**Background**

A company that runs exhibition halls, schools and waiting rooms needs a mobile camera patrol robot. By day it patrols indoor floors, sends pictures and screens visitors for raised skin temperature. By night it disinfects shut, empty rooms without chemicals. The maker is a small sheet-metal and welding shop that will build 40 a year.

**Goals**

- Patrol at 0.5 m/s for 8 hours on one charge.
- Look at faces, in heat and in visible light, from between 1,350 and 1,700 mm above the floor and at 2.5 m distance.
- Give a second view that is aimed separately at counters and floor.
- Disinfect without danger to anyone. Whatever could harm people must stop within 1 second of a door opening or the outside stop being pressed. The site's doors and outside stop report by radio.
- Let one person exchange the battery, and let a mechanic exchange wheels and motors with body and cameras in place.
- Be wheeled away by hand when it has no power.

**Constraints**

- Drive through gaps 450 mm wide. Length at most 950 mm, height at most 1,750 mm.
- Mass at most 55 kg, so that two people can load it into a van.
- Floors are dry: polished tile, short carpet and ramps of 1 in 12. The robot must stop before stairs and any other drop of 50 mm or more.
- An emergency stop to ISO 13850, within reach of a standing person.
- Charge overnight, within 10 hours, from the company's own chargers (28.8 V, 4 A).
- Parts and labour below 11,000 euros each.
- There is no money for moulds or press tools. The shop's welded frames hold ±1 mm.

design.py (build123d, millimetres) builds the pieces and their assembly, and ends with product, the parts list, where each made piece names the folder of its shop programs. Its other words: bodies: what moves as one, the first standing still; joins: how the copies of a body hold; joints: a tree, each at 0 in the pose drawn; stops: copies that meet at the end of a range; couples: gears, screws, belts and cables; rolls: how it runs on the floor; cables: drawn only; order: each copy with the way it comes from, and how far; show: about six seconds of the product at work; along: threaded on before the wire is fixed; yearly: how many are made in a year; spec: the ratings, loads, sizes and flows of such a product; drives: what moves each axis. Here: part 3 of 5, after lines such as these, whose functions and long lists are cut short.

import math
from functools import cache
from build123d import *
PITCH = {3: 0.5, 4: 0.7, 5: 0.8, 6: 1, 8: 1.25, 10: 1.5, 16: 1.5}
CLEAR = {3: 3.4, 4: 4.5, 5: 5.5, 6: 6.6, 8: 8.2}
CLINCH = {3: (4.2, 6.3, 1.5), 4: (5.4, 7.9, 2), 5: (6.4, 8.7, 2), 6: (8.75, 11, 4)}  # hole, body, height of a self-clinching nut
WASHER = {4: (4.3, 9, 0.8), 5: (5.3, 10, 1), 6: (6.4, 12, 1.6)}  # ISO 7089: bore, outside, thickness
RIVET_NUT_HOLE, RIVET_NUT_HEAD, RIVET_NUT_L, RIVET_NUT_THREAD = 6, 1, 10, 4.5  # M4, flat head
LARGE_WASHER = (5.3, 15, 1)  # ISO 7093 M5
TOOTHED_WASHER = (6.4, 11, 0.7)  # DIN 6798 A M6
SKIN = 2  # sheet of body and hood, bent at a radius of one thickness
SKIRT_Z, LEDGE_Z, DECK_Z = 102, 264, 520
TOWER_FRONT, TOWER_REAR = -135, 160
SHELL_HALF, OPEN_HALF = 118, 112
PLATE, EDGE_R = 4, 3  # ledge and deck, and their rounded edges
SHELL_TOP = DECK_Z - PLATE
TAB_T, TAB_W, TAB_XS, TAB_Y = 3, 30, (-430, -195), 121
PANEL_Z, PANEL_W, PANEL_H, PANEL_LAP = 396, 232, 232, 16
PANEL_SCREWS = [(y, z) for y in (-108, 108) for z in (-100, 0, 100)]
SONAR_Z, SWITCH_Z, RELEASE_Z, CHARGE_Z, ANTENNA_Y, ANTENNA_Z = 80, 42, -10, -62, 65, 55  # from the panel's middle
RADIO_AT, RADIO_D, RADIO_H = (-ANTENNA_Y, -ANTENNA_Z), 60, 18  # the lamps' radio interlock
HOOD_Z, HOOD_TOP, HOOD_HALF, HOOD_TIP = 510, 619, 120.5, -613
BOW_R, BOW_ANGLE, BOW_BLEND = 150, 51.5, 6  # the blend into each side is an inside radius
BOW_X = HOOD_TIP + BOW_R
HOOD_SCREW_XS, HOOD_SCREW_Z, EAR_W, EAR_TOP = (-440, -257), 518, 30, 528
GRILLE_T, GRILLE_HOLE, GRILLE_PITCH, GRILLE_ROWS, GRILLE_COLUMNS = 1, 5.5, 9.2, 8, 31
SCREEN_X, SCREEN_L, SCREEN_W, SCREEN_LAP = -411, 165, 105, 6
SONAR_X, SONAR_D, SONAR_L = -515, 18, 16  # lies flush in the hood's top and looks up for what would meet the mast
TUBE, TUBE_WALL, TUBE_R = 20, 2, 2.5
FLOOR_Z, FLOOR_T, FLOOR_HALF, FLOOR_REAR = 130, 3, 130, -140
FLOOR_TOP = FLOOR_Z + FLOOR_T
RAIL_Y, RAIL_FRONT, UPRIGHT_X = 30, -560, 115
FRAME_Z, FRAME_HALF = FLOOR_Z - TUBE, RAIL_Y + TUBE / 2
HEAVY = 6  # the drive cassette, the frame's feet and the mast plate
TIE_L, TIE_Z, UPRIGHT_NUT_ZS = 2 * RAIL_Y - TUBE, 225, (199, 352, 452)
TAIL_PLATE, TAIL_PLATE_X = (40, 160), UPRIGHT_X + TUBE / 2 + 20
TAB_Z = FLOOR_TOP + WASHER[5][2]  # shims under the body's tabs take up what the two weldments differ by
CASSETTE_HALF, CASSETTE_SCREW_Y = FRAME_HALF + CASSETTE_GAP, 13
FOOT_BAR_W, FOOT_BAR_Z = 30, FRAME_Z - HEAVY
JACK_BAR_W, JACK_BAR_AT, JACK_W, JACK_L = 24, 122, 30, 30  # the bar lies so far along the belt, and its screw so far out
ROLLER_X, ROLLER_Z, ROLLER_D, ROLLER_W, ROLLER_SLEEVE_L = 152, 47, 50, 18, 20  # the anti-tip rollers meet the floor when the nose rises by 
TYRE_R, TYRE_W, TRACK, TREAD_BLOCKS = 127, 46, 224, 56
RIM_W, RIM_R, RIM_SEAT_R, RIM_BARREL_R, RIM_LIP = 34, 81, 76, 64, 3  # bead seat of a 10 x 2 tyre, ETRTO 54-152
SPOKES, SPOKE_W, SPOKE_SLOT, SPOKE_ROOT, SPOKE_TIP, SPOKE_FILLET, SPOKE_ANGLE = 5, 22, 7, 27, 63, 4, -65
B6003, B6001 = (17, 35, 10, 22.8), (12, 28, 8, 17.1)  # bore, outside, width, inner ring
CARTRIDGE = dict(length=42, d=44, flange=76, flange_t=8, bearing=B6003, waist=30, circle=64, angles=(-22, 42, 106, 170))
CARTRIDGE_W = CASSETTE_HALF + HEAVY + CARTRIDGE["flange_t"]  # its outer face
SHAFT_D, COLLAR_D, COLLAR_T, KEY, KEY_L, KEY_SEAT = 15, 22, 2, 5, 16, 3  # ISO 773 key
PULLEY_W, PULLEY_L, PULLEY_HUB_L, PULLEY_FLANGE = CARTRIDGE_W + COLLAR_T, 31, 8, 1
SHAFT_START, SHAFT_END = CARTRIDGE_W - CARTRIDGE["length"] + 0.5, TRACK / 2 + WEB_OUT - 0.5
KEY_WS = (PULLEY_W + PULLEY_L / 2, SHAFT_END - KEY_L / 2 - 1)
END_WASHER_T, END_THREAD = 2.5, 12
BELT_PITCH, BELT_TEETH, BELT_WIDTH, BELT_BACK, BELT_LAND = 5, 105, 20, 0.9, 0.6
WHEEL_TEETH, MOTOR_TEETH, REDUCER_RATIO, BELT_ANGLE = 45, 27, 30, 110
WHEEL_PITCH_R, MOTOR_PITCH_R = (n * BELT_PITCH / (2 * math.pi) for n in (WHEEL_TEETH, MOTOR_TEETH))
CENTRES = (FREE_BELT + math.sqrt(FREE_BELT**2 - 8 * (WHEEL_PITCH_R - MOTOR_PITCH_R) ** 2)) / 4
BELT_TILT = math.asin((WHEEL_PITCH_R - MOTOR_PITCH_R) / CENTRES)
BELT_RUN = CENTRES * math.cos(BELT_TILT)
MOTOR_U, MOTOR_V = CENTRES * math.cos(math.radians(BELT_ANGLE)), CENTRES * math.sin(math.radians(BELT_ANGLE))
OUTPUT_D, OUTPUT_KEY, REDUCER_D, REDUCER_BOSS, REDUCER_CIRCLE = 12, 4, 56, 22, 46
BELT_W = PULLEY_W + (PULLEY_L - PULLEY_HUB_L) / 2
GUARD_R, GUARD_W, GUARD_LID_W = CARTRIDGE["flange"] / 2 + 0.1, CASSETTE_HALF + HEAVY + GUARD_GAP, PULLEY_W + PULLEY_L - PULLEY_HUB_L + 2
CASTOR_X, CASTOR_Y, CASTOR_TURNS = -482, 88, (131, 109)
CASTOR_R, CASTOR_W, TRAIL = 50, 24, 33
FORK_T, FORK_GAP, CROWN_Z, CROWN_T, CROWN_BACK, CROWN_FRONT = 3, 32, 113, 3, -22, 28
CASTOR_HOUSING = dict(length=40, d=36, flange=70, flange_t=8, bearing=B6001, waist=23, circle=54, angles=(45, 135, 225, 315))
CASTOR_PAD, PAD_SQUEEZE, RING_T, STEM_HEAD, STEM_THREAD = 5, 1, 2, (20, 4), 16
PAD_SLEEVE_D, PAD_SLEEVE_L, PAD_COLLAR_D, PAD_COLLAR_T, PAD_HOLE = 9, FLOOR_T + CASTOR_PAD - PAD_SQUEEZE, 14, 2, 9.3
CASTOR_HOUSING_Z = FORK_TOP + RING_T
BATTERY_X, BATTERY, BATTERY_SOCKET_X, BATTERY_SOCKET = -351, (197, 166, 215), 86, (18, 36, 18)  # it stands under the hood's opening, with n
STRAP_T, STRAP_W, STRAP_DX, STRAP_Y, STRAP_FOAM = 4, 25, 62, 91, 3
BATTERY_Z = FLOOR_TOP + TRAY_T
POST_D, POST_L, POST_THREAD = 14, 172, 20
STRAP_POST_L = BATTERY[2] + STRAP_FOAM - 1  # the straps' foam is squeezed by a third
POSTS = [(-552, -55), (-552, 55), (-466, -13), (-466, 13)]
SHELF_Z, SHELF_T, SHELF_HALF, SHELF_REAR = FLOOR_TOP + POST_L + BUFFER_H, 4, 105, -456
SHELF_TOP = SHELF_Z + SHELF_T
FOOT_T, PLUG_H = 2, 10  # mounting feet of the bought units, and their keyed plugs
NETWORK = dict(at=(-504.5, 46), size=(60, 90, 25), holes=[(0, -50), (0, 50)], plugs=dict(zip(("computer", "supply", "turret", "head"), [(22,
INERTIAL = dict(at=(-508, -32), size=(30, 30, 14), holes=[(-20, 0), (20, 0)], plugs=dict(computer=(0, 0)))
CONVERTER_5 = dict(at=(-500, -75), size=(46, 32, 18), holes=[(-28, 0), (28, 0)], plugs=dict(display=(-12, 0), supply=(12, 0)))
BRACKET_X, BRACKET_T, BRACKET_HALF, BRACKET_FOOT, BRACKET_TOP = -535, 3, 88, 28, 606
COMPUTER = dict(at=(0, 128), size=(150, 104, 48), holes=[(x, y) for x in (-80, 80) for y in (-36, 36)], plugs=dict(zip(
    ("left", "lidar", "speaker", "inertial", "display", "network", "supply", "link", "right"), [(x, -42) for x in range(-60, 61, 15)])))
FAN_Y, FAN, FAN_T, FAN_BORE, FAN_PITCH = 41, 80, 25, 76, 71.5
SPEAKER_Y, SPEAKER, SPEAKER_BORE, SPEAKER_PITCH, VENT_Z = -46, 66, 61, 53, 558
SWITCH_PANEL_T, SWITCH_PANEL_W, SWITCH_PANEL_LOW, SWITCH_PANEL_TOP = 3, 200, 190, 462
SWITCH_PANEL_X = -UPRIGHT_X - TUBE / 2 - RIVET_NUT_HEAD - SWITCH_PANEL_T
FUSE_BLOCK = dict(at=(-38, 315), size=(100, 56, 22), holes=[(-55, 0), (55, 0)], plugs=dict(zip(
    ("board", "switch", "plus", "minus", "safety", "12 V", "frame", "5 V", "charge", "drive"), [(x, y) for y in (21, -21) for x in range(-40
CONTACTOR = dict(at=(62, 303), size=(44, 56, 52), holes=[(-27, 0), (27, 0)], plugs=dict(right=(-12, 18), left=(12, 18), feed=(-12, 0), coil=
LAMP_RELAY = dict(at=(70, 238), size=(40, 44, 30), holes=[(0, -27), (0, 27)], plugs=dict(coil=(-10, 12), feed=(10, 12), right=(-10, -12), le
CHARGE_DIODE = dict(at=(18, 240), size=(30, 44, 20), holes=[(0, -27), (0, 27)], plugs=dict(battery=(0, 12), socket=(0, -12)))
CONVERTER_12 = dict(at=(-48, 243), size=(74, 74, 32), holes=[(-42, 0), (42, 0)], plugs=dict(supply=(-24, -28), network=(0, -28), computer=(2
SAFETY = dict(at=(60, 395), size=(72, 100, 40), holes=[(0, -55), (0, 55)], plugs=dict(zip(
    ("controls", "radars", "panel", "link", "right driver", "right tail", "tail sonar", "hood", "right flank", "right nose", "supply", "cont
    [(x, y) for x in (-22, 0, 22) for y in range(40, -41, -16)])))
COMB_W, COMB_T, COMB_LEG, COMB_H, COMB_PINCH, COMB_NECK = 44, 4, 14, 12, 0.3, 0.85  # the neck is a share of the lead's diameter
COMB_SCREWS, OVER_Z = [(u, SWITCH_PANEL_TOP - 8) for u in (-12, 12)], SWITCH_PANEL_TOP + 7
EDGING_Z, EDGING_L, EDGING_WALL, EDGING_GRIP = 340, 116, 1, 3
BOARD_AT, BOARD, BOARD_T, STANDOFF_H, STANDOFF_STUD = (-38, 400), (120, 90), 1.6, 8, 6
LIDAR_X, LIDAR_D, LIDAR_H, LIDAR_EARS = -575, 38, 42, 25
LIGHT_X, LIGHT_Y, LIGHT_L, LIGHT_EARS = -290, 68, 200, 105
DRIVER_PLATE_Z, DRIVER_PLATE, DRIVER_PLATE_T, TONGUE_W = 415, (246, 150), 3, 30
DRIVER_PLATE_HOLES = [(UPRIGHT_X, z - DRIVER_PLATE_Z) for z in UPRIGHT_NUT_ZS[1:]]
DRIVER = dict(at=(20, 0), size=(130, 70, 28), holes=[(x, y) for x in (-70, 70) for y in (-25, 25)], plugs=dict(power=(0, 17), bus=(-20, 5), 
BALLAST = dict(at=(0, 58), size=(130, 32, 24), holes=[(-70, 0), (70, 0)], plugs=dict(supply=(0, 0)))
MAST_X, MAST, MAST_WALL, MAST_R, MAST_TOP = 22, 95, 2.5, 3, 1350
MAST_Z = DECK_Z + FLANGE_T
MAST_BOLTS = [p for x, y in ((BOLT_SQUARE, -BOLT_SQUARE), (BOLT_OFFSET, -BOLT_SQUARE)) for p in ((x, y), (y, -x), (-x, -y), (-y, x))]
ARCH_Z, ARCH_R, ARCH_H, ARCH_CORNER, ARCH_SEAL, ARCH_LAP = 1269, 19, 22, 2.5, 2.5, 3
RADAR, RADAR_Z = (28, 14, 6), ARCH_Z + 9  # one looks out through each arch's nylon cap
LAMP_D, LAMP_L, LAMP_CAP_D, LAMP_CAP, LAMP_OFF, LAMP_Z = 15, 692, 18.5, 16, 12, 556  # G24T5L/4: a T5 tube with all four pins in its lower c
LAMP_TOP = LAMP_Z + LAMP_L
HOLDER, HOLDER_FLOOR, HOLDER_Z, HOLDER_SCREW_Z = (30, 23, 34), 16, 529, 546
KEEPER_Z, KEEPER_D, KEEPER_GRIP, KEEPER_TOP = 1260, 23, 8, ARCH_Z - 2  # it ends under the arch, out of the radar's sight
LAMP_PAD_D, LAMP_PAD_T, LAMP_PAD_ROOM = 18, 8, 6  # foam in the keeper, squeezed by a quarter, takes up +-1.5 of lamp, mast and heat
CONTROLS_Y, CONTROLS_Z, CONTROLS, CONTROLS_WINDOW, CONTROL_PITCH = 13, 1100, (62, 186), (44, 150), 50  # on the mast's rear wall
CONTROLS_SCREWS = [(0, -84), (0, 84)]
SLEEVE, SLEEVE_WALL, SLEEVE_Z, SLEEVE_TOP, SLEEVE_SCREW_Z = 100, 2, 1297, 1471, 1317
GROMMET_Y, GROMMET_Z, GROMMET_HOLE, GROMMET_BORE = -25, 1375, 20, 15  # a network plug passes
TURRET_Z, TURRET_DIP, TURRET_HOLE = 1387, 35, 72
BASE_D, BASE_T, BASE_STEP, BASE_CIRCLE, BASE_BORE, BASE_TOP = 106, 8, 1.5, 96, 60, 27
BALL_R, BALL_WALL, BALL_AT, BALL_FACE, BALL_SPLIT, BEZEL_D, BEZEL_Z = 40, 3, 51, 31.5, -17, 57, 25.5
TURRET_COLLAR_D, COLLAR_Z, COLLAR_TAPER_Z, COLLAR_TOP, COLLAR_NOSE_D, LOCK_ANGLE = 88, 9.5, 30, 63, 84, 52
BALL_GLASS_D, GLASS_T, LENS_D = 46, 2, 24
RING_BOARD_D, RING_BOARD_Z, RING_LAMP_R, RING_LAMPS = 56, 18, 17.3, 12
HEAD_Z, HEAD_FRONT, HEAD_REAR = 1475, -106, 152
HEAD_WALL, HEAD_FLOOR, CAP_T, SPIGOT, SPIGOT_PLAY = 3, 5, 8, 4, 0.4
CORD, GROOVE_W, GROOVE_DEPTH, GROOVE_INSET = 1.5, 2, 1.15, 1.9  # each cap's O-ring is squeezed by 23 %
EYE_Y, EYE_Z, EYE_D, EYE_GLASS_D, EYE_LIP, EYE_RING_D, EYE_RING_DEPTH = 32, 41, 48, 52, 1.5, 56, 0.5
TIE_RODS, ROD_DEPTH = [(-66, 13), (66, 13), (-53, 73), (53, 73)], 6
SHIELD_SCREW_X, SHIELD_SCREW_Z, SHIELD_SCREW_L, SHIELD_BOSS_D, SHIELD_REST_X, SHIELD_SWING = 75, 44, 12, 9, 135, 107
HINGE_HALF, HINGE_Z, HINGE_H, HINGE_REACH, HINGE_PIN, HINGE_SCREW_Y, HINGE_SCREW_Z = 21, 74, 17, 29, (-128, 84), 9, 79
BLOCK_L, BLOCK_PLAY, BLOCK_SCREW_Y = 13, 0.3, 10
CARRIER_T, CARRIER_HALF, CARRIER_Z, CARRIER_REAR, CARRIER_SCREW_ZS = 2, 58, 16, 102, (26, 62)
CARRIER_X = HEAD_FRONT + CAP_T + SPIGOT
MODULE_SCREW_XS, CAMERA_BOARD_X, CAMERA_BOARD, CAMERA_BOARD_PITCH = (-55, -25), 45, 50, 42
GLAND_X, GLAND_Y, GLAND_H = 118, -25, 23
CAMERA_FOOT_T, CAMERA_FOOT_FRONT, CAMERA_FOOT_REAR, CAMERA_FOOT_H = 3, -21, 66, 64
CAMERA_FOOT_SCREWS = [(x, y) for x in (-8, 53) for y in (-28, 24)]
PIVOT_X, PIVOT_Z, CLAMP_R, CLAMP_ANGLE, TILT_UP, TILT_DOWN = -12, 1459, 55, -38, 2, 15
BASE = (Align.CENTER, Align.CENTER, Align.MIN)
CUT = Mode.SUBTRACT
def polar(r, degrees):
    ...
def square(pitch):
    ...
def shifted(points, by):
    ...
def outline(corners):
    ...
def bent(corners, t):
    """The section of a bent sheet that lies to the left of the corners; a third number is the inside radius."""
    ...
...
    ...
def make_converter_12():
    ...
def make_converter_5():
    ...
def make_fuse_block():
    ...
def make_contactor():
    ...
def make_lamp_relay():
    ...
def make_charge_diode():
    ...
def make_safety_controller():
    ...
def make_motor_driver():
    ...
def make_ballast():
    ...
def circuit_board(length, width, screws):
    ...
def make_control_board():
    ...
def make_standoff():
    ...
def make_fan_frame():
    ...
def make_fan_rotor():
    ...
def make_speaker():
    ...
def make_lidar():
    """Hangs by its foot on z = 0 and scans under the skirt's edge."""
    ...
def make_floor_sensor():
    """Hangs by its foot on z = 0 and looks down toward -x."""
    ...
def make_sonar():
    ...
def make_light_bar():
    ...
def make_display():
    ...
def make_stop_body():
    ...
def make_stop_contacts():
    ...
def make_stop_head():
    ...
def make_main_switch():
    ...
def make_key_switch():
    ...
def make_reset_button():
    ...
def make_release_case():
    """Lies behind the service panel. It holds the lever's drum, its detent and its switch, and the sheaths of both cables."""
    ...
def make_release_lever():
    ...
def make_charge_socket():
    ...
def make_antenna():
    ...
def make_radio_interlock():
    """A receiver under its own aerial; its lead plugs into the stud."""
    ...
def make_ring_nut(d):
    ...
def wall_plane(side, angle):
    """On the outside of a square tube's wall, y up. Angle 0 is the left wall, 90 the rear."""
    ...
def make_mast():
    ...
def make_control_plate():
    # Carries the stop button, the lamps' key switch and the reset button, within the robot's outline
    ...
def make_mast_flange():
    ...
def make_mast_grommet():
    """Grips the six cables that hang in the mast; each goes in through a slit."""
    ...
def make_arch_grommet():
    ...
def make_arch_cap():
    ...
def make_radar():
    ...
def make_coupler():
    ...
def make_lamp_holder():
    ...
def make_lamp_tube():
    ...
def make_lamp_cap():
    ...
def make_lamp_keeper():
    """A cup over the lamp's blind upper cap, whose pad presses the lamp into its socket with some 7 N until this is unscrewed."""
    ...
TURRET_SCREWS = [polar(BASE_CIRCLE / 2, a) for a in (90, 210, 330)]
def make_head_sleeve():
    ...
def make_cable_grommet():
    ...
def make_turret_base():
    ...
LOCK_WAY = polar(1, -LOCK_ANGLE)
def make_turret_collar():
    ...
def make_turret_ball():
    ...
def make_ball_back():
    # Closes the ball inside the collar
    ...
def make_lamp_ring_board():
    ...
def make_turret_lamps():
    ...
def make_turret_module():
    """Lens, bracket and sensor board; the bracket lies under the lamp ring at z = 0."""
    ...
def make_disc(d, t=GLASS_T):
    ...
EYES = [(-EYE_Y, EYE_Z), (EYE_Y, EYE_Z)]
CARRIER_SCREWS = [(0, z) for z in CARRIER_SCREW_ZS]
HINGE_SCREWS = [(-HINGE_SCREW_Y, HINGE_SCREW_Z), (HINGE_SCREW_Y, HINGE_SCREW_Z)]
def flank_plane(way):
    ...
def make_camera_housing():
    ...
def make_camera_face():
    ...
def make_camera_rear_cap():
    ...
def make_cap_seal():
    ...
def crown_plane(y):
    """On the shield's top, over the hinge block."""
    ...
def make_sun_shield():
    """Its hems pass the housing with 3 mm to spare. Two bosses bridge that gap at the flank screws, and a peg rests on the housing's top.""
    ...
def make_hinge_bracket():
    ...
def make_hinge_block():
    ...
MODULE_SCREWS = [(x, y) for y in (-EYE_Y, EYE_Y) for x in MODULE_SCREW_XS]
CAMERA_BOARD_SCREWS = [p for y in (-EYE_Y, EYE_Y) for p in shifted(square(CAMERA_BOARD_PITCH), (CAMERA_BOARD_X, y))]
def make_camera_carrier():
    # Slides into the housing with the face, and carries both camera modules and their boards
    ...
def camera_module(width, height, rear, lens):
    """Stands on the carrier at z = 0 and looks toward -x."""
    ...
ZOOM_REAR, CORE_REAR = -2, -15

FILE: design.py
def make_zoom_block():
    return camera_module(48, 50, ZOOM_REAR, 36)


def make_thermal_core():
    return camera_module(42, 46, CORE_REAR, 34)


def make_supply_board():
    return circuit_board(CAMERA_BOARD, CAMERA_BOARD, square(CAMERA_BOARD_PITCH))


def make_video_board():
    with BuildPart() as board:
        add(circuit_board(CAMERA_BOARD, CAMERA_BOARD, square(CAMERA_BOARD_PITCH)))
        block(-9, 9, -9, 9, BOARD_T, 9)
        with Locations((-20, -8, BOARD_T), (-20, 8, BOARD_T), (20, 0, BOARD_T), (0, 20, BOARD_T)):
            Box(7, 7, 6, align=BASE)
    return board.part


def make_desiccant():
    with BuildPart() as bag:
        Box(22, 45, 8, align=BASE)
        fillet(bag.edges().group_by(Axis.Z)[-1], 3)
    return bag.part


def make_gland():
    with BuildPart() as gland:
        rod(16, -7, 0)
        rod(19, 0, 1)  # its sealing ring
        for z, height in ((1, 4.5), (9, 8)):
            with BuildSketch(Plane.XY.offset(z)):
                RegularPolygon(9.5, 6, major_radius=False)
            extrude(amount=height)
        turned([(0, 5), (8.5, 5), (8.5, GLAND_H, 5), (0, GLAND_H)])
        Hole(3)
    return gland.part


PIVOT = (PIVOT_X, PIVOT_Z - HEAD_Z)
TILT_SCREWS = shifted([(0, 0), polar(CLAMP_R, CLAMP_ANGLE)], PIVOT)


def make_camera_foot():
    # Lies under the housing and bears on the inside of the sleeve's right wall
    wall, front, rear, low = SLEEVE / 2 - SLEEVE_WALL, CAMERA_FOOT_FRONT, CAMERA_FOOT_REAR, -CAMERA_FOOT_H
    with BuildPart() as foot:
        extrude(Plane.YZ * bent([(wall, low), (wall, 0, CAMERA_FOOT_T), (4 - wall, 0)], CAMERA_FOOT_T), amount=SLEEVE, both=True)
        extrude(Plane.XZ * outline([(front, 5), (front, low, 8), (rear - 20, low, 8), (rear, -12), (rear, 5)]), amount=SLEEVE, both=True, mode=Mode.INTERSECT)
        holes(CLEAR[5], CAMERA_FOOT_SCREWS)
        holes(CLINCH[6][0], TILT_SCREWS, Plane.XZ.offset(-wall), 2 * CAMERA_FOOT_T)
    return foot.part


# ---- Standard parts

def key_socket(across, top, depth):
    extrude(Plane.XY.offset(top) * outline([polar(across / math.sqrt(3), a) for a in range(0, 360, 60)]), amount=-depth, mode=CUT)


@cache
def make_cap_screw(d, length):
    """ISO 4762"""
    head, key = {3: (5.5, 2.5), 4: (7, 3), 5: (8.5, 4), 6: (10, 5)}[d]
    with BuildPart() as screw:
        turned([(0, -length), (d / 2, -length), (d / 2, 0), (head / 2, 0), (head / 2, d, 0.4), (0, d)])
        key_socket(key, d, d / 2)
    return screw.part


@cache
def make_button_screw(d, length):
    """ISO 7380"""
    head, key = {3: (5.7, 2), 4: (7.6, 2.5), 5: (9.5, 3), 6: (10.5, 4)}[d]
    with BuildPart() as screw:
        turned([(0, -length), (d / 2, -length), (d / 2, 0), (head / 2, 0), (head / 2, 0.55 * d, 0.42 * d), (0, 0.55 * d)])
        key_socket(key, 0.55 * d, d / 3)
    return screw.part


def hexagon(across, height):
    with BuildSketch() as shape:
        RegularPolygon(across / 2, 6, major_radius=False)
    extrude(shape.sketch, amount=height)


@cache
def make_hexagon_screw(d, length):
    """ISO 4017"""
    with BuildPart() as screw:
        hexagon(*{5: (8, 3.5), 6: (10, 4)}[d])
        rod(d, -length, 0)
    return screw.part


def make_plain_nut():
    """ISO 4032 M6"""
    with BuildPart() as nut:
        hexagon(10, 5.2)
        Hole(3)
    return nut.part


def make_thumb_screw():
    """DIN 464 M4 x 16"""
    with BuildPart() as screw:
        turned([(0, -16), (2, -16), (2, 0), (4, 0), (4, 6), (8, 6, 0.4), (8, 9.5, 0.4), (0, 9.5)])
    return screw.part


@cache
def make_tapping_screw(d, length):
    head, height = {2.9: (5.5, 2.4)}[d]
    with BuildPart() as screw:
        turned([(0, -length), (0.2, -length), (d / 2, 0.8 * d - length), (d / 2, 0), (head / 2, 0), (head / 2, height, 1), (0, height)])
    return screw.part


@cache
def make_set_screw(d, length):
    with BuildPart() as screw:
        rod(d, -length, 0)
        key_socket(d / 2, 0, 1.2)
    return screw.part


def make_threaded_rod(d, z0, z1):
    with BuildPart() as stud:
        rod(d, z0, z1)
    return stud.part


@cache
def make_nut(d, dome=False):
    """ISO 10511, or DIN 1587 with a dome."""
    across, height, total = {3: (5.5, 2.4, 4), 4: (7, 3.2, 8), 6: (10, 5.2, 7), 10: (16, 8.4, 11.4)}[d]
    with BuildPart() as nut:
        hexagon(across, height)
        turned([(0, height), (across * 0.47, height), (across * 0.47, total, 3 if dome else 0.6), (0, total)])
        rod(d, 0, 5.3 if dome else total, mode=CUT)
    return nut.part


@cache
def make_clinch_nut(d):
    hole, body, height = CLINCH[d]
    with BuildPart() as nut:
        turned([(d / 2, -0.9), (hole / 2, -0.9), (hole / 2, 0), (body / 2, 0), (body / 2, height), (d / 2, height)])
    return nut.part


def make_rivet_nut():
    # Drawn before its neck is folded behind the wall
    r, neck = RIVET_NUT_HOLE / 2, RIVET_NUT_THREAD - RIVET_NUT_L
    with BuildPart() as nut:
        turned([(2, -RIVET_NUT_L), (r - 0.4, -RIVET_NUT_L), (r, 0.4 - RIVET_NUT_L), (r, 0), (4.5, 0), (4.5, RIVET_NUT_HEAD), (2.35, RIVET_NUT_HEAD), (2.35, neck), (2, neck)])
    return nut.part


def make_key():
    with BuildPart() as key:
        with BuildSketch(Plane.YZ):
            SlotOverall(KEY_L, KEY, 90)
        extrude(amount=KEY)
    return key.part


@cache
def make_inner_ring(size):
    return sleeve(size[0], size[3], size[2])


@cache
def make_outer_ring(size):
    return sleeve(size[3] + 0.55, size[1], size[2])


@cache
def make_washer(d):
    return sleeve(*WASHER[d])


def make_wave_washer():
    return sleeve(*WASHER[6][:2], 0.5)


def make_hood_shim():
    return sleeve(CLEAR[4], 11, HOOD_HALF - SKIN - SHELL_HALF)


# ---- Where things lie. Pairs are listed left, right; the right drive is the left one turned half round.

UP, DOWN, FORE, AFT, LEFT, RIGHT = (0, 0, 1), (0, 0, -1), (-1, 0, 0), (1, 0, 0), (0, -1, 0), (0, 1, 0)
OUT, IN = (LEFT, RIGHT), (RIGHT, LEFT)
OVER = Rot(180, 0, 0)
SIDES = [Rot(0, 0, a) * Pos(0, 0, TYRE_R) * Rot(90, 0, 0) for a in (0, 180)]
MESH_ANGLE = BELT_ANGLE + 90 - math.degrees(BELT_TILT)
WHEEL_TURN = SPOKE_ANGLE + math.remainder(MESH_ANGLE - SPOKE_ANGLE, 360 / WHEEL_TEETH)
OUTPUT_TURN = MESH_ANGLE - math.degrees(-BELT_RUN % BELT_PITCH / MOTOR_PITCH_R)
WHEELS = [side * Rot(0, 0, WHEEL_TURN) for side in SIDES]
MOTORS = [side * Pos(MOTOR_U, MOTOR_V, CASSETTE_HALF) for side in SIDES]
OUTPUTS = [motor * Rot(0, 0, OUTPUT_TURN) for motor in MOTORS]
CARTRIDGES = [side * Pos(0, 0, CARTRIDGE_W) * OVER for side in SIDES]
GUARDS = [side * Pos(0, 0, GUARD_W) for side in SIDES]
AXLE_SEATS = (0, CARTRIDGE["length"] - B6003[2])
JACKS = [side * Rot(0, 0, BELT_ANGLE) * Plane.YZ.offset(JACK_BAR_AT).location for side in SIDES]
JACK_TIP = CENTRES - REDUCER_D / 2 - JACK_BAR_AT
FEET = [(x, y) for x in (-UPRIGHT_X, UPRIGHT_X) for _, y in CASSETTE_SCREWS]
ROLLERS = [Plane((ROLLER_X, out[1] * HEAVY / 2, ROLLER_Z), z_dir=out).location for out in OUT]
CLIFFS = {name: [Pos(x, y, FLOOR_Z) * Rot(0, 0, aim) * OVER for x, y, aim in pair] for name, pair in CLIFF_SEATS.items()}
UNDERSIDE_SCREWS = FLOOR_SCREWS + CLIFF_SCREWS["tail"]
SWITCH_PANEL = Plane((SWITCH_PANEL_X, 0, 0), x_dir=LEFT, z_dir=FORE).location
FORKS = [Pos(*place, 0) * Rot(0, 0, turn) for place, turn in zip(CASTORS, CASTOR_TURNS)]
CASTOR_AXLES = [fork * Pos(TRAIL, 0, CASTOR_R) * Rot(-90, 0, 0) for fork in FORKS]
SWIVELS = [Pos(*place, CASTOR_HOUSING_Z) for place in CASTORS]
STEM_SEATS = (0, CASTOR_HOUSING["length"] - B6001[2])

HOOD = Pos(BOW_X, 0, HOOD_Z)
RANGERS = [HOOD * Rot(0, 0, angle) * Plane.YZ.offset(BOW_R - SKIN - GRILLE_T).location * Pos(0, z) for angle, z in RANGER_SEATS]
PANEL = Plane.YZ.offset(TOWER_REAR).location * Pos(0, PANEL_Z)
PANEL_FACE = PANEL * Pos(0, 0, SKIN)
ANTENNAS = [(-ANTENNA_Y, ANTENNA_Z), (ANTENNA_Y, ANTENNA_Z)]
BRACKET = Plane.YZ.offset(BRACKET_X).location * Pos(0, SHELF_TOP)
WALLS = [Pos(MAST_X, 0, 0) * wall_plane(MAST, a).location for a in (0, 180, 270, 90)]
SLEEVE_WALLS = [Pos(MAST_X, 0, 0) * wall_plane(SLEEVE, a).location for a in (0, 180, 270, 90)]
WALL_WAYS = (LEFT, RIGHT, FORE, AFT)
RADARS = [wall * Pos(0, RADAR_Z, -MAST_WALL - 2) * OVER for wall in WALLS]
CONTROL_FACE = WALLS[3] * Pos(CONTROLS_Y, CONTROLS_Z, SKIN)
STOP, KEY_SWITCH, RESET = (CONTROL_FACE * Pos(0, k * CONTROL_PITCH) for k in (1, 0, -1))
MAST_COUPLER = WALLS[2] * Pos(-CONTROLS_Y, CONTROLS_Z, -MAST_WALL) * OVER
RELEASE = PANEL_FACE * Pos(0, RELEASE_Z)
SONARS = [Pos(SONAR_X, 0, HOOD_TOP), PANEL_FACE * Pos(0, SONAR_Z)]
LAMPS = [Pos(MAST_X, way * (MAST / 2 + LAMP_OFF), 0) for way in (-1, 1)]
TURRET = SLEEVE_WALLS[2] * Pos(0, TURRET_Z)
BALL = TURRET * Pos(0, 0, BALL_AT) * Rot(TURRET_DIP, 0, 0)
LOCK = TURRET * Plane((*polar(BALL_R + 4, -LOCK_ANGLE), BALL_AT), z_dir=(*LOCK_WAY, 0)).location
HEAD = Pos(0, 0, HEAD_Z)
HEAD_FACE = HEAD * Plane.YZ.offset(HEAD_FRONT).location
HEAD_BACK = HEAD * Plane((HEAD_REAR, 0, 0), x_dir=LEFT, z_dir=FORE).location
FLANKS = [HEAD * flank_plane(way).location for way in (-1, 1)]
TIE_ROD_L = HEAD_REAR + 5 - CARRIER_X + ROD_DEPTH
CARRIER_FOOT_X, DESICCANT_AT = 90, (88, 25)


def facing(point, way):
    return Plane(point, z_dir=way).location


def spot(place, x=0, y=0, z=0):
    return [round(v, 3) for v in (place * Pos(x, y, z)).position]


def way_of(place, z=1):
    return [round(z * v, 5) for v in Plane(place).z_dir]


def on_driver_plate(k, at, z=DRIVER_PLATE_T):
    """Facing outward, with at counted toward the tail and up on both sides."""
    return SIDES[k] * Pos(at[0] * IN[k][1], DRIVER_PLATE_Z - TYRE_R + at[1], FRAME_HALF + RIVET_NUT_HEAD + z)


DRIVER_PLATES = [on_driver_plate(0, (0, 0), 0), on_driver_plate(1, (0, 0)) * Rot(0, 180, 0)]
DRIVERS = [on_driver_plate(k, DRIVER["at"]) for k in (0, 1)]
BALLASTS = [on_driver_plate(k, BALLAST["at"]) * Rot(0, 0, 180 * k) for k in (0, 1)]

if __name__ == "__main__":
    cap, button = make_cap_screw, make_button_screw
    rail, upright, tie, axle_plate, tab = make_rail(), make_upright(), make_tie(), make_axle_plate(), make_body_tab()
    axle_housing, shaft, axle_spacer, wheel_spacer, end_washer, key = make_axle_housing(), make_wheel_shaft(), make_axle_spacer(), make_wheel_spacer(), make_end_washer(), make_key()
    rim, tyre, wheel_pulley, motor_pulley, belt = make_rim(), make_tyre(), make_wheel_pulley(), make_motor_pulley(), make_belt()
    reducer, output, stator, rotor = make_reducer_case(), make_reducer_output(), make_motor_stator(), make_motor_rotor()
    brake_coil, brake_disc, brake_arm, encoder = make_brake_coil(), make_brake_disc(), make_brake_arm(), make_encoder()
    frame_foot, foot_bar, jack_bar, tip_roller, roller_sleeve, rim_ring = make_frame_foot(), make_foot_bar(), make_jack_bar(), make_tip_roller(), make_roller_sleeve(), make_rim_ring()
    fork, stem, castor_housing, castor_pad, hub, castor_tyre = make_castor_fork(), make_castor_stem(), make_castor_housing(), make_castor_pad(), make_castor_hub(), make_castor_tyre()
    castor_axle, stem_spacer, stem_ring, floor_sensor, sonar, radar = make_castor_axle(), make_stem_spacer(), make_stem_ring(), make_floor_sensor(), make_sonar(), make_radar()
    strap, post, strap_post, buffer, standoff, light_bar, antenna = make_battery_strap(), make_shelf_post(), make_strap_post(), make_buffer(), make_standoff(), make_light_bar(), make_antenna()
    driver_plate, driver, ballast, rivet_nut, guard, pad_sleeve = make_driver_plate(), make_motor_driver(), make_ballast(), make_rivet_nut(), make_belt_guard(), make_pad_sleeve()
    cap_seal, tie_rod, strap_foam, thumb_screw, large_washer = make_cap_seal(), make_threaded_rod(4, -TIE_ROD_L, 0), make_strap_foam(), make_thumb_screw(), sleeve(*LARGE_WASHER)
    arch_grommet, arch_cap, holder, lamp_tube, lamp_cap, keeper = make_arch_grommet(), make_arch_cap(), make_lamp_holder(), make_lamp_tube(), make_lamp_cap(), make_lamp_keeper()
    range_sensor, edging, lamp_pad, toothed_washer = make_range_sensor(), make_edging(), make_disc(LAMP_PAD_D, LAMP_PAD_T), sleeve(*TOOTHED_WASHER)
    assembly = Compound(children=[
        Pos(0, 0, FLOOR_Z) * make_floor_plate(),  # Floor plate-1
        *[Plane.YZ.offset(RAIL_FRONT).location * Pos(y, FRAME_Z + TUBE / 2) * rail for y in (-RAIL_Y, RAIL_Y)],  # Rail
        *[Pos(x, y, FRAME_Z) * Rot(0, 0, a) * upright for y, out in ((-RAIL_Y, 0), (RAIL_Y, 180)) for x, a in ((-UPRIGHT_X, -90), (UPRIGHT_X, out))],  # Upright
        *[Pos(x, TIE_L / 2, TIE_Z) * Rot(90, 0, 0) * tie for x in (-UPRIGHT_X, UPRIGHT_X)],  # Tie
        *[Pos(x, 0, FRAME_Z) * frame_foot for x in (-UPRIGHT_X, UPRIGHT_X)],  # Frame foot
        Pos(TAIL_PLATE_X, 0, FLOOR_Z) * make_tail_plate(),  # Tail plate-1
        Pos(0, 0, SHELL_TOP - HEAVY) * make_mast_plate(),  # Mast plate-1

        *[side * Pos(0, 0, CASSETTE_HALF) * axle_plate for side in SIDES],  # Axle plate
        *[Pos(x, 0, FOOT_BAR_Z) * foot_bar for x in (-UPRIGHT_X, UPRIGHT_X)],  # Foot bar
        *[jack * jack_bar for jack in JACKS],  # Jack bar
        Plane.XZ.offset(-HEAVY / 2).location * make_roller_arm(),  # Roller arm-1
        *[Pos(*p, FOOT_BAR_Z) * OVER * make_washer(6) for p in FEET],  # Cassette washer
        *[Pos(*p, FOOT_BAR_Z - WASHER[6][2]) * OVER * cap(6, 16) for p in FEET],  # Cassette screw
        *[place * tip_roller for place in ROLLERS],  # Tip roller
        *[place * roller_sleeve for place in ROLLERS],  # Roller sleeve
        ROLLERS[0] * Pos(0, 0, ROLLER_SLEEVE_L) * cap(6, 55),  # Roller axle-1
        ROLLERS[1] * Pos(0, 0, ROLLER_SLEEVE_L) * make_nut(6),  # Roller nut-1
        *[place * axle_housing for place in CARTRIDGES],  # Axle housing
        *[place * Pos(0, 0, z) * make_outer_ring(B6003) for place in CARTRIDGES for z in AXLE_SEATS],  # Axle bearing outer
        *[place * Pos(0, 0, z) * make_inner_ring(B6003) for place in CARTRIDGES for z in AXLE_SEATS],  # Axle bearing inner
        *[place * Pos(0, 0, B6003[2]) * axle_spacer for place in CARTRIDGES],  # Axle spacer
        *[side * Pos(*p, CASSETTE_HALF) * OVER * cap(5, 14) for side in SIDES for p in AXLE_SCREWS],  # Axle housing screw
        *[wheel * shaft for wheel in WHEELS],  # Wheel shaft
        *[wheel * Pos(SHAFT_D / 2 - KEY_SEAT, 0, w) * key for wheel in WHEELS for w in KEY_WS],  # Key
        *[wheel * Pos(0, 0, PULLEY_W + PULLEY_L) * OVER * wheel_pulley for wheel in WHEELS],  # Wheel pulley
        *[wheel * Pos(0, 0, PULLEY_W + PULLEY_L) * wheel_spacer for wheel in WHEELS],  # Wheel spacer
        *[wheel * Pos(0, 0, TRACK / 2) * rim for wheel in WHEELS],  # Rim
        *[wheel * Pos(0, 0, TRACK / 2) * tyre for wheel in WHEELS],  # Tyre
        *[wheel * Pos(0, 0, TRACK / 2 + BEAD_W) * rim_ring for wheel in WHEELS],  # Rim ring
        *[wheel * Pos(*p, (TRACK - RIM_W) / 2) * OVER * button(4, 35) for wheel in WHEELS for p in RIM_SCREWS],  # Rim screw
        *[wheel * end * end_washer for wheel in WHEELS for end in (Pos(0, 0, SHAFT_START - 0.5) * OVER, Pos(0, 0, SHAFT_END + 0.5))],  # End washer
        *[wheel * end * Pos(0, 0, END_WASHER_T) * button(6, 12) for wheel in WHEELS for end in (Pos(0, 0, SHAFT_START - 0.5) * OVER, Pos(0, 0, SHAFT_END + 0.5))],  # Shaft screw
        *[motor * reducer for motor in MOTORS],  # Reducer case
        *[place * output for place in OUTPUTS],  # Reducer output
        *[motor * stator for motor in MOTORS],  # Motor stator
        *[motor * rotor for motor in MOTORS],  # Motor rotor
        *[motor * brake_coil for motor in MOTORS],  # Brake coil
        *[motor * Pos(0, 0, MOTOR_END - 3.9) * brake_disc for motor in MOTORS],  # Brake disc
        *[motor * brake_arm for motor in MOTORS],  # Brake arm
        *[motor * encoder for motor in MOTORS],  # Encoder
        *[motor * Pos(*p, HEAVY) * large_washer for motor in MOTORS for p in REDUCER_SCREWS],  # Motor washer
        *[motor * Pos(*p, HEAVY + LARGE_WASHER[2]) * make_hexagon_screw(5, 16) for motor in MOTORS for p in REDUCER_SCREWS],  # Motor screw
        *[jack * Pos(0, JACK_W, JACK_TIP - JACK_L) * OVER * make_hexagon_screw(6, JACK_L) for jack in JACKS],  # Jack screw
        *[jack * Pos(0, JACK_W) * OVER * make_plain_nut() for jack in JACKS],  # Jack nut
        *[place * Pos(0, 0, OUTPUT_L - PULLEY_L) * motor_pulley for place in OUTPUTS],  # Motor pulley
        *[place * facing((OUTPUT_D / 2 + 6.5, 0, OUTPUT_L - PULLEY_L + PULLEY_HUB_L / 2), AFT) * make_set_screw(5, 5) for place in OUTPUTS],  # Pulley set screw
        *[side * Pos(0, 0, BELT_W) * Rot(0, 0, BELT_ANGLE) * belt for side in SIDES],  # Belt
        *[place * guard for place in GUARDS],  # Belt guard
        *[place * screw.location * button(3, 8) for place in GUARDS for screw in GUARD_SCREWS],  # Guard screw

        *[swivel * castor_housing for swivel in SWIVELS],  # Castor housing
        *[Pos(*place, FLOOR_Z - CASTOR_PAD + PAD_SQUEEZE) * castor_pad for place in CASTORS],  # Castor pad
        *[Pos(*p, FLOOR_TOP) * pad_sleeve for p in CASTOR_SCREWS],  # Pad sleeve
        *[Pos(*p, FLOOR_TOP + PAD_COLLAR_T) * cap(5, 16) for p in CASTOR_SCREWS],  # Castor screw
        *[swivel * Pos(0, 0, z) * make_outer_ring(B6001) for swivel in SWIVELS for z in STEM_SEATS],  # Swivel bearing outer
        *[swivel * Pos(0, 0, z) * make_inner_ring(B6001) for swivel in SWIVELS for z in STEM_SEATS],  # Swivel bearing inner
        *[swivel * Pos(0, 0, B6001[2]) * stem_spacer for swivel in SWIVELS],  # Stem spacer
        *[swivel * Pos(0, 0, z) * stem_ring for swivel in SWIVELS for z in (-RING_T, CASTOR_HOUSING["length"])],  # Stem ring
        *[swivel * Pos(0, 0, CASTOR_HOUSING["length"] + RING_T) * make_nut(10) for swivel in SWIVELS],  # Stem nut
        *[place * Pos(0, 0, CROWN_Z) * stem for place in FORKS],  # Castor stem
        *[place * fork for place in FORKS],  # Castor fork
        *[axle * hub for axle in CASTOR_AXLES],  # Castor hub
        *[axle * castor_tyre for axle in CASTOR_AXLES],  # Castor tyre
        *[axle * castor_axle for axle in CASTOR_AXLES],  # Castor axle

        Pos(LIDAR_X, 0, FLOOR_Z) * OVER * make_lidar(),  # Lidar-1
        *[Pos(LIGHT_X, y, FLOOR_Z) * OVER * light_bar for y in (-LIGHT_Y, LIGHT_Y)],  # Light bar
        *[place * floor_sensor for pair in CLIFFS.values() for place in pair],  # Floor sensor
        *[Pos(*p, FLOOR_Z - FOOT_T) * OVER * button(3, 5) for p in UNDERSIDE_SCREWS],  # Underside screw
        Pos(BATTERY_X, 0, FLOOR_TOP) * make_battery_tray(),  # Battery tray-1
        Pos(BATTERY_X, 0, BATTERY_Z) * make_battery(),  # Battery-1
        *[Pos(BATTERY_X + x, 0, BATTERY_Z + STRAP_POST_L) * strap for x in (-STRAP_DX, STRAP_DX)],  # Battery strap
        *[Pos(BATTERY_X + x, 0, BATTERY_Z + STRAP_POST_L - STRAP_FOAM) * strap_foam for x in (-STRAP_DX, STRAP_DX)],  # Strap foam
        *[Pos(*p, BATTERY_Z + STRAP_POST_L + STRAP_T) * cap(6, 16) for p in STRAP_POSTS],  # Strap screw
        *[Pos(*p, FLOOR_TOP) * post for p in POSTS],  # Shelf post
        *[Pos(*p, BATTERY_Z) * strap_post for p in STRAP_POSTS],  # Strap post
        *[Pos(*p, FLOOR_Z) * OVER * button(6, 16) for p in POSTS + STRAP_POSTS],  # Post screw
        *[Pos(*p, FLOOR_TOP + POST_L) * buffer for p in POSTS],  # Buffer
        Pos(0, 0, SHELF_Z) * make_shelf(),  # Shelf-1
        *[Pos(*p, SHELF_TOP + BRACKET_T * (p[0] < BRACKET_X)) * make_nut(6) for p in POSTS],  # Shelf nut
        Pos(*NETWORK["at"], SHELF_TOP) * make_network_switch(),  # Network switch-1
        Pos(*INERTIAL["at"], SHELF_TOP) * make_inertial_unit(),  # Inertial unit-1
        Pos(*CONVERTER_5["at"], SHELF_TOP) * make_converter_5(),  # Converter 5 V-1
        *[Pos(*p, SHELF_TOP + FOOT_T) * cap(3, 6) for p in UNIT_SCREWS],  # Unit screw
        Pos(BRACKET_X, 0, SHELF_TOP) * make_nose_bracket(),  # Nose bracket-1
        BRACKET * Pos(*COMPUTER["at"]) * make_computer(),  # Computer-1
        *[BRACKET * Pos(*p, FOOT_T) * cap(3, 6) for p in COMPUTER_SCREWS],  # Computer screw
        BRACKET * Pos(FAN_Y, VENT_Z - SHELF_TOP) * make_fan_frame(),  # Fan frame-1
        BRACKET * Pos(FAN_Y, VENT_Z - SHELF_TOP) * make_fan_rotor(),  # Fan rotor-1
        *[BRACKET * Pos(*p, -BRACKET_T) * OVER * make_clinch_nut(4) for p in FAN_SCREWS],  # Fan nut
        *[BRACKET * Pos(*p, FAN_T) * cap(4, 30) for p in FAN_SCREWS],  # Fan screw
        BRACKET * Pos(SPEAKER_Y, VENT_Z - SHELF_TOP, -BRACKET_T) * OVER * make_speaker(),  # Speaker-1
        *[BRACKET * Pos(*p, -BRACKET_T - 2) * OVER * button(3, 6) for p in SPEAKER_SCREWS],  # Speaker screw
        *[SWITCH_PANEL * Pos(*p, -SWITCH_PANEL_T - RIVET_NUT_HEAD) * rivet_nut for p in SWITCH_PANEL_HOLES],  # Switch panel nut
        SWITCH_PANEL * make_switch_panel(),  # Switch panel-1
        *[SWITCH_PANEL * Pos(*p) * button(4, 16) for p in SWITCH_PANEL_HOLES],  # Switch panel screw
        *[SWITCH_PANEL * Pos(0, EDGING_Z, -SWITCH_PANEL_T / 2) * Rot(0, a, 0) * Pos(SWITCH_PANEL_W / 2, 0) * edging for a in (0, 180)],  # Edging
        SWITCH_PANEL * make_lead_comb(),  # Lead comb-1
        *[SWITCH_PANEL * Pos(*p, COMB_T) * button(3, 8) for p in COMB_SCREWS],  # Comb screw
        SWITCH_PANEL * Pos(*FUSE_BLOCK["at"]) * make_fuse_block(),  # Fuse block-1
        SWITCH_PANEL * Pos(*CONTACTOR["at"]) * make_contactor(),  # Contactor-1
        SWITCH_PANEL * Pos(*LAMP_RELAY["at"]) * make_lamp_relay(),  # Lamp relay-1
        SWITCH_PANEL * Pos(*CHARGE_DIODE["at"]) * make_charge_diode(),  # Charge diode-1
        SWITCH_PANEL * Pos(*CONVERTER_12["at"]) * make_converter_12(),  # Converter 12 V-1
        SWITCH_PANEL * Pos(*SAFETY["at"]) * make_safety_controller(),  # Safety controller-1
        *[SWITCH_PANEL * Pos(*p, FOOT_T) * cap(3, 5) for p in SWITCHGEAR_SCREWS],  # Switchgear screw
        *[SWITCH_PANEL * Pos(*p) * standoff for p in BOARD_SCREWS],  # Standoff
        SWITCH_PANEL * Pos(*BOARD_AT, STANDOFF_H) * make_control_board(),  # Control board-1
        *[SWITCH_PANEL * Pos(*p, STANDOFF_H + BOARD_T) * button(3, 6) for p in BOARD_SCREWS],  # Board screw
        *[on_driver_plate(k, p, -RIVET_NUT_HEAD) * rivet_nut for k in (0, 1) for p in DRIVER_PLATE_HOLES],  # Rivet nut
        *[place * driver_plate for place in DRIVER_PLATES],  # Driver plate
        *[on_driver_plate(k, p) * thumb_screw for k in (0, 1) for p in DRIVER_PLATE_HOLES],  # Driver plate screw
        *[place * driver for place in DRIVERS],  # Motor driver
        *[place * ballast for place in BALLASTS],  # Lamp ballast
        *[on_driver_plate(k, p, DRIVER_PLATE_T + FOOT_T) * cap(3, 5) for k in (0, 1) for p in DRIVER_SCREWS],  # Driver screw

        Pos(0, 0, 0) * make_skirt(),  # Skirt-1
        Pos(0, 0, LEDGE_Z - PLATE) * make_ledge(),  # Ledge-1
        Pos(0, 0, LEDGE_Z) * make_shell(),  # Shell-1
        Pos(0, 0, 0) * make_back(),  # Back-1
        Pos(0, 0, SHELL_TOP) * make_deck(),  # Deck-1
        *[Pos(x, y, TAB_Z) * Rot(0, 0, 180 * (y < 0)) * tab for x, y in TABS],  # Body tab
        *[Pos(*p, TAB_Z + TAB_T) * make_clinch_nut(5) for p in TABS],  # Tab nut
        *[Pos(*p, FLOOR_TOP) * make_washer(5) for p in TABS],  # Tab shim
        *[Pos(*p, FLOOR_Z) * OVER * make_washer(5) for p in TABS],  # Tab washer
        *[Pos(*p, FLOOR_Z - WASHER[5][2]) * OVER * button(5, 12) for p in TABS],  # Tab screw
        *[facing((x, out[1] * (SHELL_HALF - SKIN), HOOD_SCREW_Z), inward) * make_clinch_nut(4) for out, inward in zip(OUT, IN) for x in HOOD_SCREW_XS],  # Hood nut
        *[facing((x, out[1] * SHELL_HALF, HOOD_SCREW_Z), out) * make_hood_shim() for out in OUT for x in HOOD_SCREW_XS],  # Hood shim
        *[PANEL * Pos(*p, -SKIN) * OVER * make_clinch_nut(4) for p in PANEL_SCREWS],  # Panel nut
        HOOD * make_hood(),  # Hood-1
        HOOD * make_hood_top(),  # Hood top-1
        HOOD * make_grille(),  # Grille-1
        HOOD * make_grille_filter(),  # Grille filter-1
        *[place * range_sensor for place in RANGERS],  # Range sensor
        Pos(SCREEN_X, 0, HOOD_TOP) * make_display(),  # Display-1
        *[place * sonar for place in SONARS],  # Sonar
        *[facing((x, out[1] * HOOD_HALF, HOOD_SCREW_Z), out) * button(4, 8) for out in OUT for x in HOOD_SCREW_XS],  # Hood screw
        PANEL * make_service_panel(),  # Service panel-1
        *[PANEL_FACE * Pos(*p) * button(4, 8) for p in PANEL_SCREWS],  # Panel screw
        PANEL_FACE * Pos(0, SWITCH_Z) * make_main_switch(),  # Main switch-1
        RELEASE * make_release_case(),  # Release case-1
        RELEASE * make_release_lever(),  # Release lever-1
        PANEL_FACE * Pos(0, CHARGE_Z) * make_charge_socket(),  # Charge socket-1
        *[PANEL_FACE * Pos(*p) * antenna for p in ANTENNAS],  # Antenna
        PANEL_FACE * Pos(*RADIO_AT) * make_radio_interlock(),  # Radio interlock-1
        *[place * make_ring_nut(22) for place in (PANEL * Pos(0, SWITCH_Z) * OVER, RELEASE)],  # Switch nut
        PANEL * Pos(0, CHARGE_Z) * OVER * make_ring_nut(20),  # Socket nut-1
        *[PANEL * Pos(*p) * OVER * make_ring_nut(12) for p in [*ANTENNAS, RADIO_AT]],  # Antenna nut

        Pos(MAST_X, 0, DECK_Z) * make_mast_flange(),  # Mast flange-1
        Pos(MAST_X, 0, MAST_Z) * make_mast(),  # Mast-1
        Pos(MAST_X, 0, SHELL_TOP) * make_mast_grommet(),  # Mast grommet-1
        *[wall * Pos(0, SLEEVE_SCREW_Z, -MAST_WALL) * OVER * make_clinch_nut(4) for wall in WALLS],  # Sleeve nut
        *[wall * Pos(0, z, -MAST_WALL) * OVER * make_clinch_nut(3) for wall in WALLS[:2] for z in (HOLDER_SCREW_Z, KEEPER_Z)],  # Lamp nut
        *[Pos(MAST_X + x, y, MAST_Z) * toothed_washer for x, y in MAST_BOLTS],  # Mast washer
        *[Pos(MAST_X + x, y, MAST_Z + TOOTHED_WASHER[2]) * cap(6, 16) for x, y in MAST_BOLTS],  # Mast bolt
        *[wall * Pos(0, ARCH_Z) * arch_grommet for wall in WALLS],  # Arch grommet
        *[wall * Pos(0, ARCH_Z) * arch_cap for wall in WALLS],  # Arch cap
        *[place * radar for place in RADARS],  # Presence radar

        *[wall * Pos(0, HOLDER_Z) * holder for wall in WALLS[:2]],  # Lamp holder
        *[wall * Pos(0, HOLDER_SCREW_Z, HOLDER_FLOOR) * button(3, 20) for wall in WALLS[:2]],  # Holder screw
        *[wall * Pos(0, KEEPER_Z) * keeper for wall in WALLS[:2]],  # Lamp keeper
        *[lamp * Pos(0, 0, LAMP_TOP + (LAMP_PAD_ROOM - LAMP_PAD_T) / 2) * lamp_pad for lamp in LAMPS],  # Lamp pad
        *[wall * Pos(0, KEEPER_Z, HOLDER_FLOOR) * button(3, 20) for wall in WALLS[:2]],  # Keeper screw
        *[lamp * Pos(0, 0, LAMP_Z) * lamp_tube for lamp in LAMPS],  # Lamp tube
        *[lamp * Pos(0, 0, z) * lamp_cap for lamp in LAMPS for z in (LAMP_Z, LAMP_TOP - LAMP_CAP)],  # Lamp cap
        MAST_COUPLER * make_coupler(),  # Mast coupler-1
        *[CONTROL_FACE * Pos(*p, -SKIN - MAST_WALL) * OVER * make_clinch_nut(4) for p in CONTROLS_SCREWS],  # Control plate nut
        CONTROL_FACE * make_control_plate(),  # Control plate-1
        *[CONTROL_FACE * Pos(*p) * button(4, 8) for p in CONTROLS_SCREWS],  # Control plate screw
        STOP * make_stop_body(),  # Stop button body-1
        STOP * make_stop_head(),  # Stop button head-1
        STOP * make_stop_contacts(),  # Stop button contacts-1
        KEY_SWITCH * make_key_switch(),  # Key switch-1
        RESET * make_reset_button(),  # Reset button-1
        *[place * Pos(0, 0, -SKIN) * OVER * make_ring_nut(22) for place in (STOP, KEY_SWITCH, RESET)],  # Control nut
        Pos(MAST_X, 0, SLEEVE_Z) * make_head_sleeve(),  # Head sleeve-1
        *[wall * Pos(0, SLEEVE_SCREW_Z) * button(4, 8) for wall in SLEEVE_WALLS],  # Sleeve screw
        SLEEVE_WALLS[3] * Pos(GROMMET_Y, GROMMET_Z) * make_cable_grommet(),  # Cable grommet-1

        TURRET * make_turret_base(),  # Turret base-1
        *[TURRET * Pos(*p, -SLEEVE_WALL) * OVER * make_clinch_nut(3) for p in TURRET_SCREWS],  # Turret nut
        *[TURRET * Pos(*p, BASE_T - 3) * cap(3, 10) for p in TURRET_SCREWS],  # Turret screw
        TURRET * make_turret_collar(),  # Turret collar-1
        LOCK * make_set_screw(4, 4),  # Lock screw-1
        BALL * make_turret_ball(),  # Turret ball-1
        BALL * make_ball_back(),  # Ball back-1
        BALL * Pos(0, 0, BALL_FACE - GLASS_T) * sleeve(LENS_D, BALL_GLASS_D, GLASS_T),  # Turret window-1
        BALL * Pos(0, 0, RING_BOARD_Z) * make_lamp_ring_board(),  # Lamp ring board-1
        BALL * Pos(0, 0, RING_BOARD_Z + BOARD_T) * make_turret_lamps(),  # Turret lamps-1
        BALL * Pos(0, 0, RING_BOARD_Z) * make_turret_module(),  # Turret module-1
        BALL * Pos(0, 0, BALL_FACE - 1) * make_disc(12, 0.8),  # Turret lens-1

        HEAD * make_camera_housing(),  # Camera housing-1
        HEAD_FACE * make_camera_face(),  # Camera face-1
        HEAD_BACK * make_camera_rear_cap(),  # Camera rear cap-1
        *[end * Pos(0, 0, CAP_T - GROOVE_DEPTH + CORD / 2) * cap_seal for end in (HEAD_FACE, HEAD_BACK)],  # Cap seal
        HEAD_FACE * Pos(*EYES[0], EYE_LIP) * make_disc(EYE_GLASS_D),  # Thermal window-1
        HEAD_FACE * Pos(*EYES[1], EYE_LIP) * make_disc(EYE_GLASS_D),  # Visible window-1
        *[HEAD_BACK * Pos(*p, -5) * OVER * tie_rod for p in TIE_RODS],  # Tie rod
        *[HEAD_BACK * Pos(*p) * OVER * make_washer(4) for p in TIE_RODS],  # Sealing washer
        *[HEAD_BACK * Pos(*p, -WASHER[4][2]) * OVER * make_nut(4, True) for p in TIE_RODS],  # Tie rod nut
        HEAD * make_camera_carrier(),  # Camera carrier-1
        *[HEAD_FACE * Pos(*p, CAP_T + SPIGOT + CARRIER_T) * cap(3, 8) for p in CARRIER_SCREWS],  # Carrier screw
        HEAD * Pos(CARRIER_FOOT_X, 0, HEAD_FLOOR) * make_disc(14, CARRIER_Z - CARRIER_T - HEAD_FLOOR),  # Carrier foot-1
        HEAD * Pos(0, -EYE_Y, CARRIER_Z) * make_thermal_core(),  # Thermal core-1
        HEAD * Pos(0, EYE_Y, CARRIER_Z) * make_zoom_block(),  # Zoom block-1
        *[HEAD * Pos(*p, CARRIER_Z - CARRIER_T) * OVER * button(3, 6) for p in MODULE_SCREWS],  # Module screw
        *[HEAD * Pos(*p, CARRIER_Z - CARRIER_T) * OVER * make_clinch_nut(3) for p in CAMERA_BOARD_SCREWS],  # Carrier nut
        *[HEAD * Pos(*p, CARRIER_Z) * standoff for p in CAMERA_BOARD_SCREWS],  # Camera standoff
        HEAD * Pos(CAMERA_BOARD_X, -EYE_Y, CARRIER_Z + STANDOFF_H) * make_supply_board(),  # Supply board-1
        HEAD * Pos(CAMERA_BOARD_X, EYE_Y, CARRIER_Z + STANDOFF_H) * make_video_board(),  # Video board-1
        *[HEAD * Pos(*p, CARRIER_Z + STANDOFF_H + BOARD_T) * button(3, 6) for p in CAMERA_BOARD_SCREWS],  # Camera board screw
        HEAD * Pos(*DESICCANT_AT, CARRIER_Z) * make_desiccant(),  # Desiccant-1
        HEAD * Pos(GLAND_X, GLAND_Y) * OVER * make_gland(),  # Cable gland-1
        HEAD * make_hinge_bracket(),  # Hinge bracket-1
        *[HEAD_FACE * Pos(*p, -SKIN) * OVER * button(3, 6) for p in HINGE_SCREWS],  # Hinge screw
        HEAD * make_hinge_block(),  # Hinge block-1
        HEAD * facing((HINGE_PIN[0], -HINGE_HALF, HINGE_PIN[1]), LEFT) * cap(3, 50),  # Hinge pin-1
        HEAD * facing((HINGE_PIN[0], HINGE_HALF, HINGE_PIN[1]), RIGHT) * make_nut(3),  # Hinge nut-1
        HEAD * make_sun_shield(),  # Sun shield-1
        *[place * button(4, SHIELD_SCREW_L) for place in FLANKS],  # Shield screw
        *[HEAD * crown_plane(way * BLOCK_SCREW_Y).location * make_tapping_screw(2.9, 9.5) for way in (-1, 1)],  # Crown screw
        HEAD * make_camera_foot(),  # Camera foot-1
        *[HEAD * Pos(*p, -CAMERA_FOOT_T) * OVER * button(5, 8) for p in CAMERA_FOOT_SCREWS],  # Foot screw
        *[HEAD * facing((x, SLEEVE / 2 - SLEEVE_WALL - CAMERA_FOOT_T, z), LEFT) * make_clinch_nut(6) for x, z in TILT_SCREWS],  # Tilt nut
        *[HEAD * facing((x, SLEEVE / 2, z), RIGHT) * make_washer(6) for x, z in TILT_SCREWS],  # Tilt washer
        *[HEAD * facing((x, SLEEVE / 2 + WASHER[6][2], z), RIGHT) * make_wave_washer() for x, z in TILT_SCREWS],  # Tilt spring washer
        *[HEAD * facing((x, SLEEVE / 2 + WASHER[6][2] + 0.5, z), RIGHT) * button(6, 12) for x, z in TILT_SCREWS],  # Tilt screw
    ])


# ---- Pieces

def made(material, finish, *names, **more):
    return {name: {"folder": name.lower().replace(" ", "_"), "material": material, "finish": finish, **more} for name in names}


def standard(what, *names, **more):
    return {name: {"bought": what, **more} for name in names}


def unit(what, material, finish, grams, **more):
    return {"bought": what, "material": material, "finish": finish, "grams": grams, **more}


def thread(male, d, a, b, pitch=None):
    return {"male": male, "d": d, "pitch": pitch or PITCH[d], "from": list(a), "to": list(b)}


def copies(name, count):
    return [f"{name}-{k + 1}" for k in range(count)]


def of(k, *names, each=1):
    """The copies on the left (0) or right (1) side."""
    return [f"{name}-{k * each + n + 1}" for name in names for n in range(each)]


WHITE, DARK, BLACK = "#f1f2ea paint", "dark grey paint", "black paint"
SHEET, BAR, PROFILE, STEEL = "aluminium 5052-H32", "aluminium 6061-T6", "aluminium 6063-T6", "mild steel S235"
GEAR_MOTOR = "brushless servo motor 57 mm, 24 V 60 W 3000 rpm, with planetary gearbox 30:1, spring brake 0.5 N m with hand release, and 1000-line encoder"
CASTOR = "wheelchair castor 100 x 24: pressed steel fork, 12 mm stem with M10 thread, ball-bearing wheel with a moulded-on rubber tread"
TIP_ROLLER = "wheelchair anti-tip roller 50 x 18 on a steel sleeve for an M6 screw"
BRAKE_RELEASE = "brake release lever for a 22 mm hole, 90 degrees with a detent at each end, for two Bowden cables, with a signal contact"
UV_LAMP = "UV-C lamp G24T5L/4, single-ended, four pins, 15 x 692, 32 W"
STOP_BUTTON = "mushroom emergency stop for a 22 mm hole, latching, 2 NC, 24 V 3 A"
EYEBALL = "eyeball network camera 1080p with infrared lamps, base 106, ball 80, die-cast, 12 V 3 W"
CAMERA_CASE = "CCTV housing 154 x 87 x 250 with rear cap and front-hinged sun shield"
FAN_UNIT = "axial fan 80 x 80 x 25, 24 V 2 W, 64 m3/h"
MODULE_THREADS = [thread(False, 3, (x, 0, 0), (x, 0, 6)) for x in MODULE_SCREW_XS]

PIECES = {
    **made(STEEL, DARK, "Floor plate", "Rail", "Upright", "Tie", "Frame foot", "Tail plate", "Mast plate", "Axle plate", "Foot bar", "Jack bar", "Roller arm"),
    **made(SHEET, WHITE, "Skirt", "Ledge", "Shell", "Back", "Deck", "Body tab", "Hood", "Hood top", "Grille", "Service panel", "Mast flange", "Control plate"),
    **made(PROFILE, WHITE, "Mast", "Head sleeve"),
    **made(BAR, WHITE, "Camera face"),
    **made(SHEET, "aluminium", "Battery tray", "Battery strap", "Shelf", "Switch panel", "Driver plate", "Camera carrier"),
    **made(SHEET, BLACK, "Nose bracket", "Camera foot"),
    **made(BAR, "aluminium", "Axle housing", "Castor housing", "Shelf post", "Strap post", "Wheel spacer", "Rim"),
    **made("steel C45", "blackened steel", "Wheel shaft"),
    **made("free-cutting steel 11SMnPb30", "blackened steel", "Axle spacer", "Stem spacer", "Stem ring", "Pad sleeve"),
    **made(STEEL, "zinc steel", "End washer"),
    **made(STEEL, BLACK, "Rim ring"),
    **made("rubber EPDM", "black rubber", "Castor pad", "Arch grommet", "Mast grommet"),
    **made("foam", "black foam", "Grille filter"),
    **made("PA12", WHITE, "Arch cap", "Lamp keeper"),
    **made("PA12", "black plastic", "Belt guard", "Lead comb"),
    **made("FR4", "green", "Control board", "Supply board"),

    **standard("BEARING 6003", "Axle bearing outer", "Axle bearing inner"),
    **standard("BEARING 6001", "Swivel bearing outer", "Swivel bearing inner"),
    **standard("ISO4762 M3x5", "Driver screw", "Switchgear screw"),
    **standard("ISO4762 M3x6", "Unit screw", "Computer screw"),
    **standard("ISO4762 M3x8", "Carrier screw"),
    **standard("ISO4762 M3x10", "Turret screw", finish="blackened steel"),
    **standard("ISO4762 M3x50", "Hinge pin"),
    **standard("ISO4762 M4x30", "Fan screw"),
    **standard("ISO4762 M5x14", "Axle housing screw"),
    **standard("ISO4762 M5x16", "Castor screw"),
    **standard("ISO4762 M6x16", "Mast bolt", "Cassette screw", "Strap screw"),
    **standard("ISO4762 M6x55", "Roller axle"),
    **standard("ISO4017 M5x16", "Motor screw"),
    **standard(f"ISO4017 M6x{JACK_L}", "Jack screw"),
    **standard("ISO7380 M3x5", "Underside screw"),
    **standard("ISO7380 M3x6", "Board screw", "Speaker screw", "Module screw", "Camera board screw", "Hinge screw"),
    **standard("ISO7380 M3x8", "Guard screw", "Comb screw"),
    **standard("ISO7380 M3x20", "Holder screw", "Keeper screw", finish="blackened steel"),
    **standard("ISO7380 M4x8", "Panel screw", "Control plate screw"),
    **standard("ISO7380 M4x8", "Hood screw", "Sleeve screw", finish="blackened steel"),
    **standard(f"ISO7380 M4x{SHIELD_SCREW_L}", "Shield screw", finish="blackened steel"),
    **standard("ISO7380 M4x16", "Switch panel screw"),
    **standard("ISO7380 M4x35", "Rim screw", finish="blackened steel"),
    **standard("ISO7380 M5x8", "Foot screw"),
    **standard("ISO7380 M5x12", "Tab screw"),
    **standard("ISO7380 M6x12", "Shaft screw", "Tilt screw"),
    **standard("ISO7380 M6x16", "Post screw"),
    **standard("ISO4026 M4x4", "Lock screw", finish="blackened steel"),
    **standard("ISO4026 M5x5", "Pulley set screw"),
    **standard("TAPPING 2.9x9.5", "Crown screw"),
    **standard(f"ROD M4x{TIE_ROD_L}", "Tie rod"),
    **standard("DIN1587 M4", "Tie rod nut"),
    **standard("ISO10511 M3", "Hinge nut"),
    **standard("ISO4032 M6", "Jack nut"),
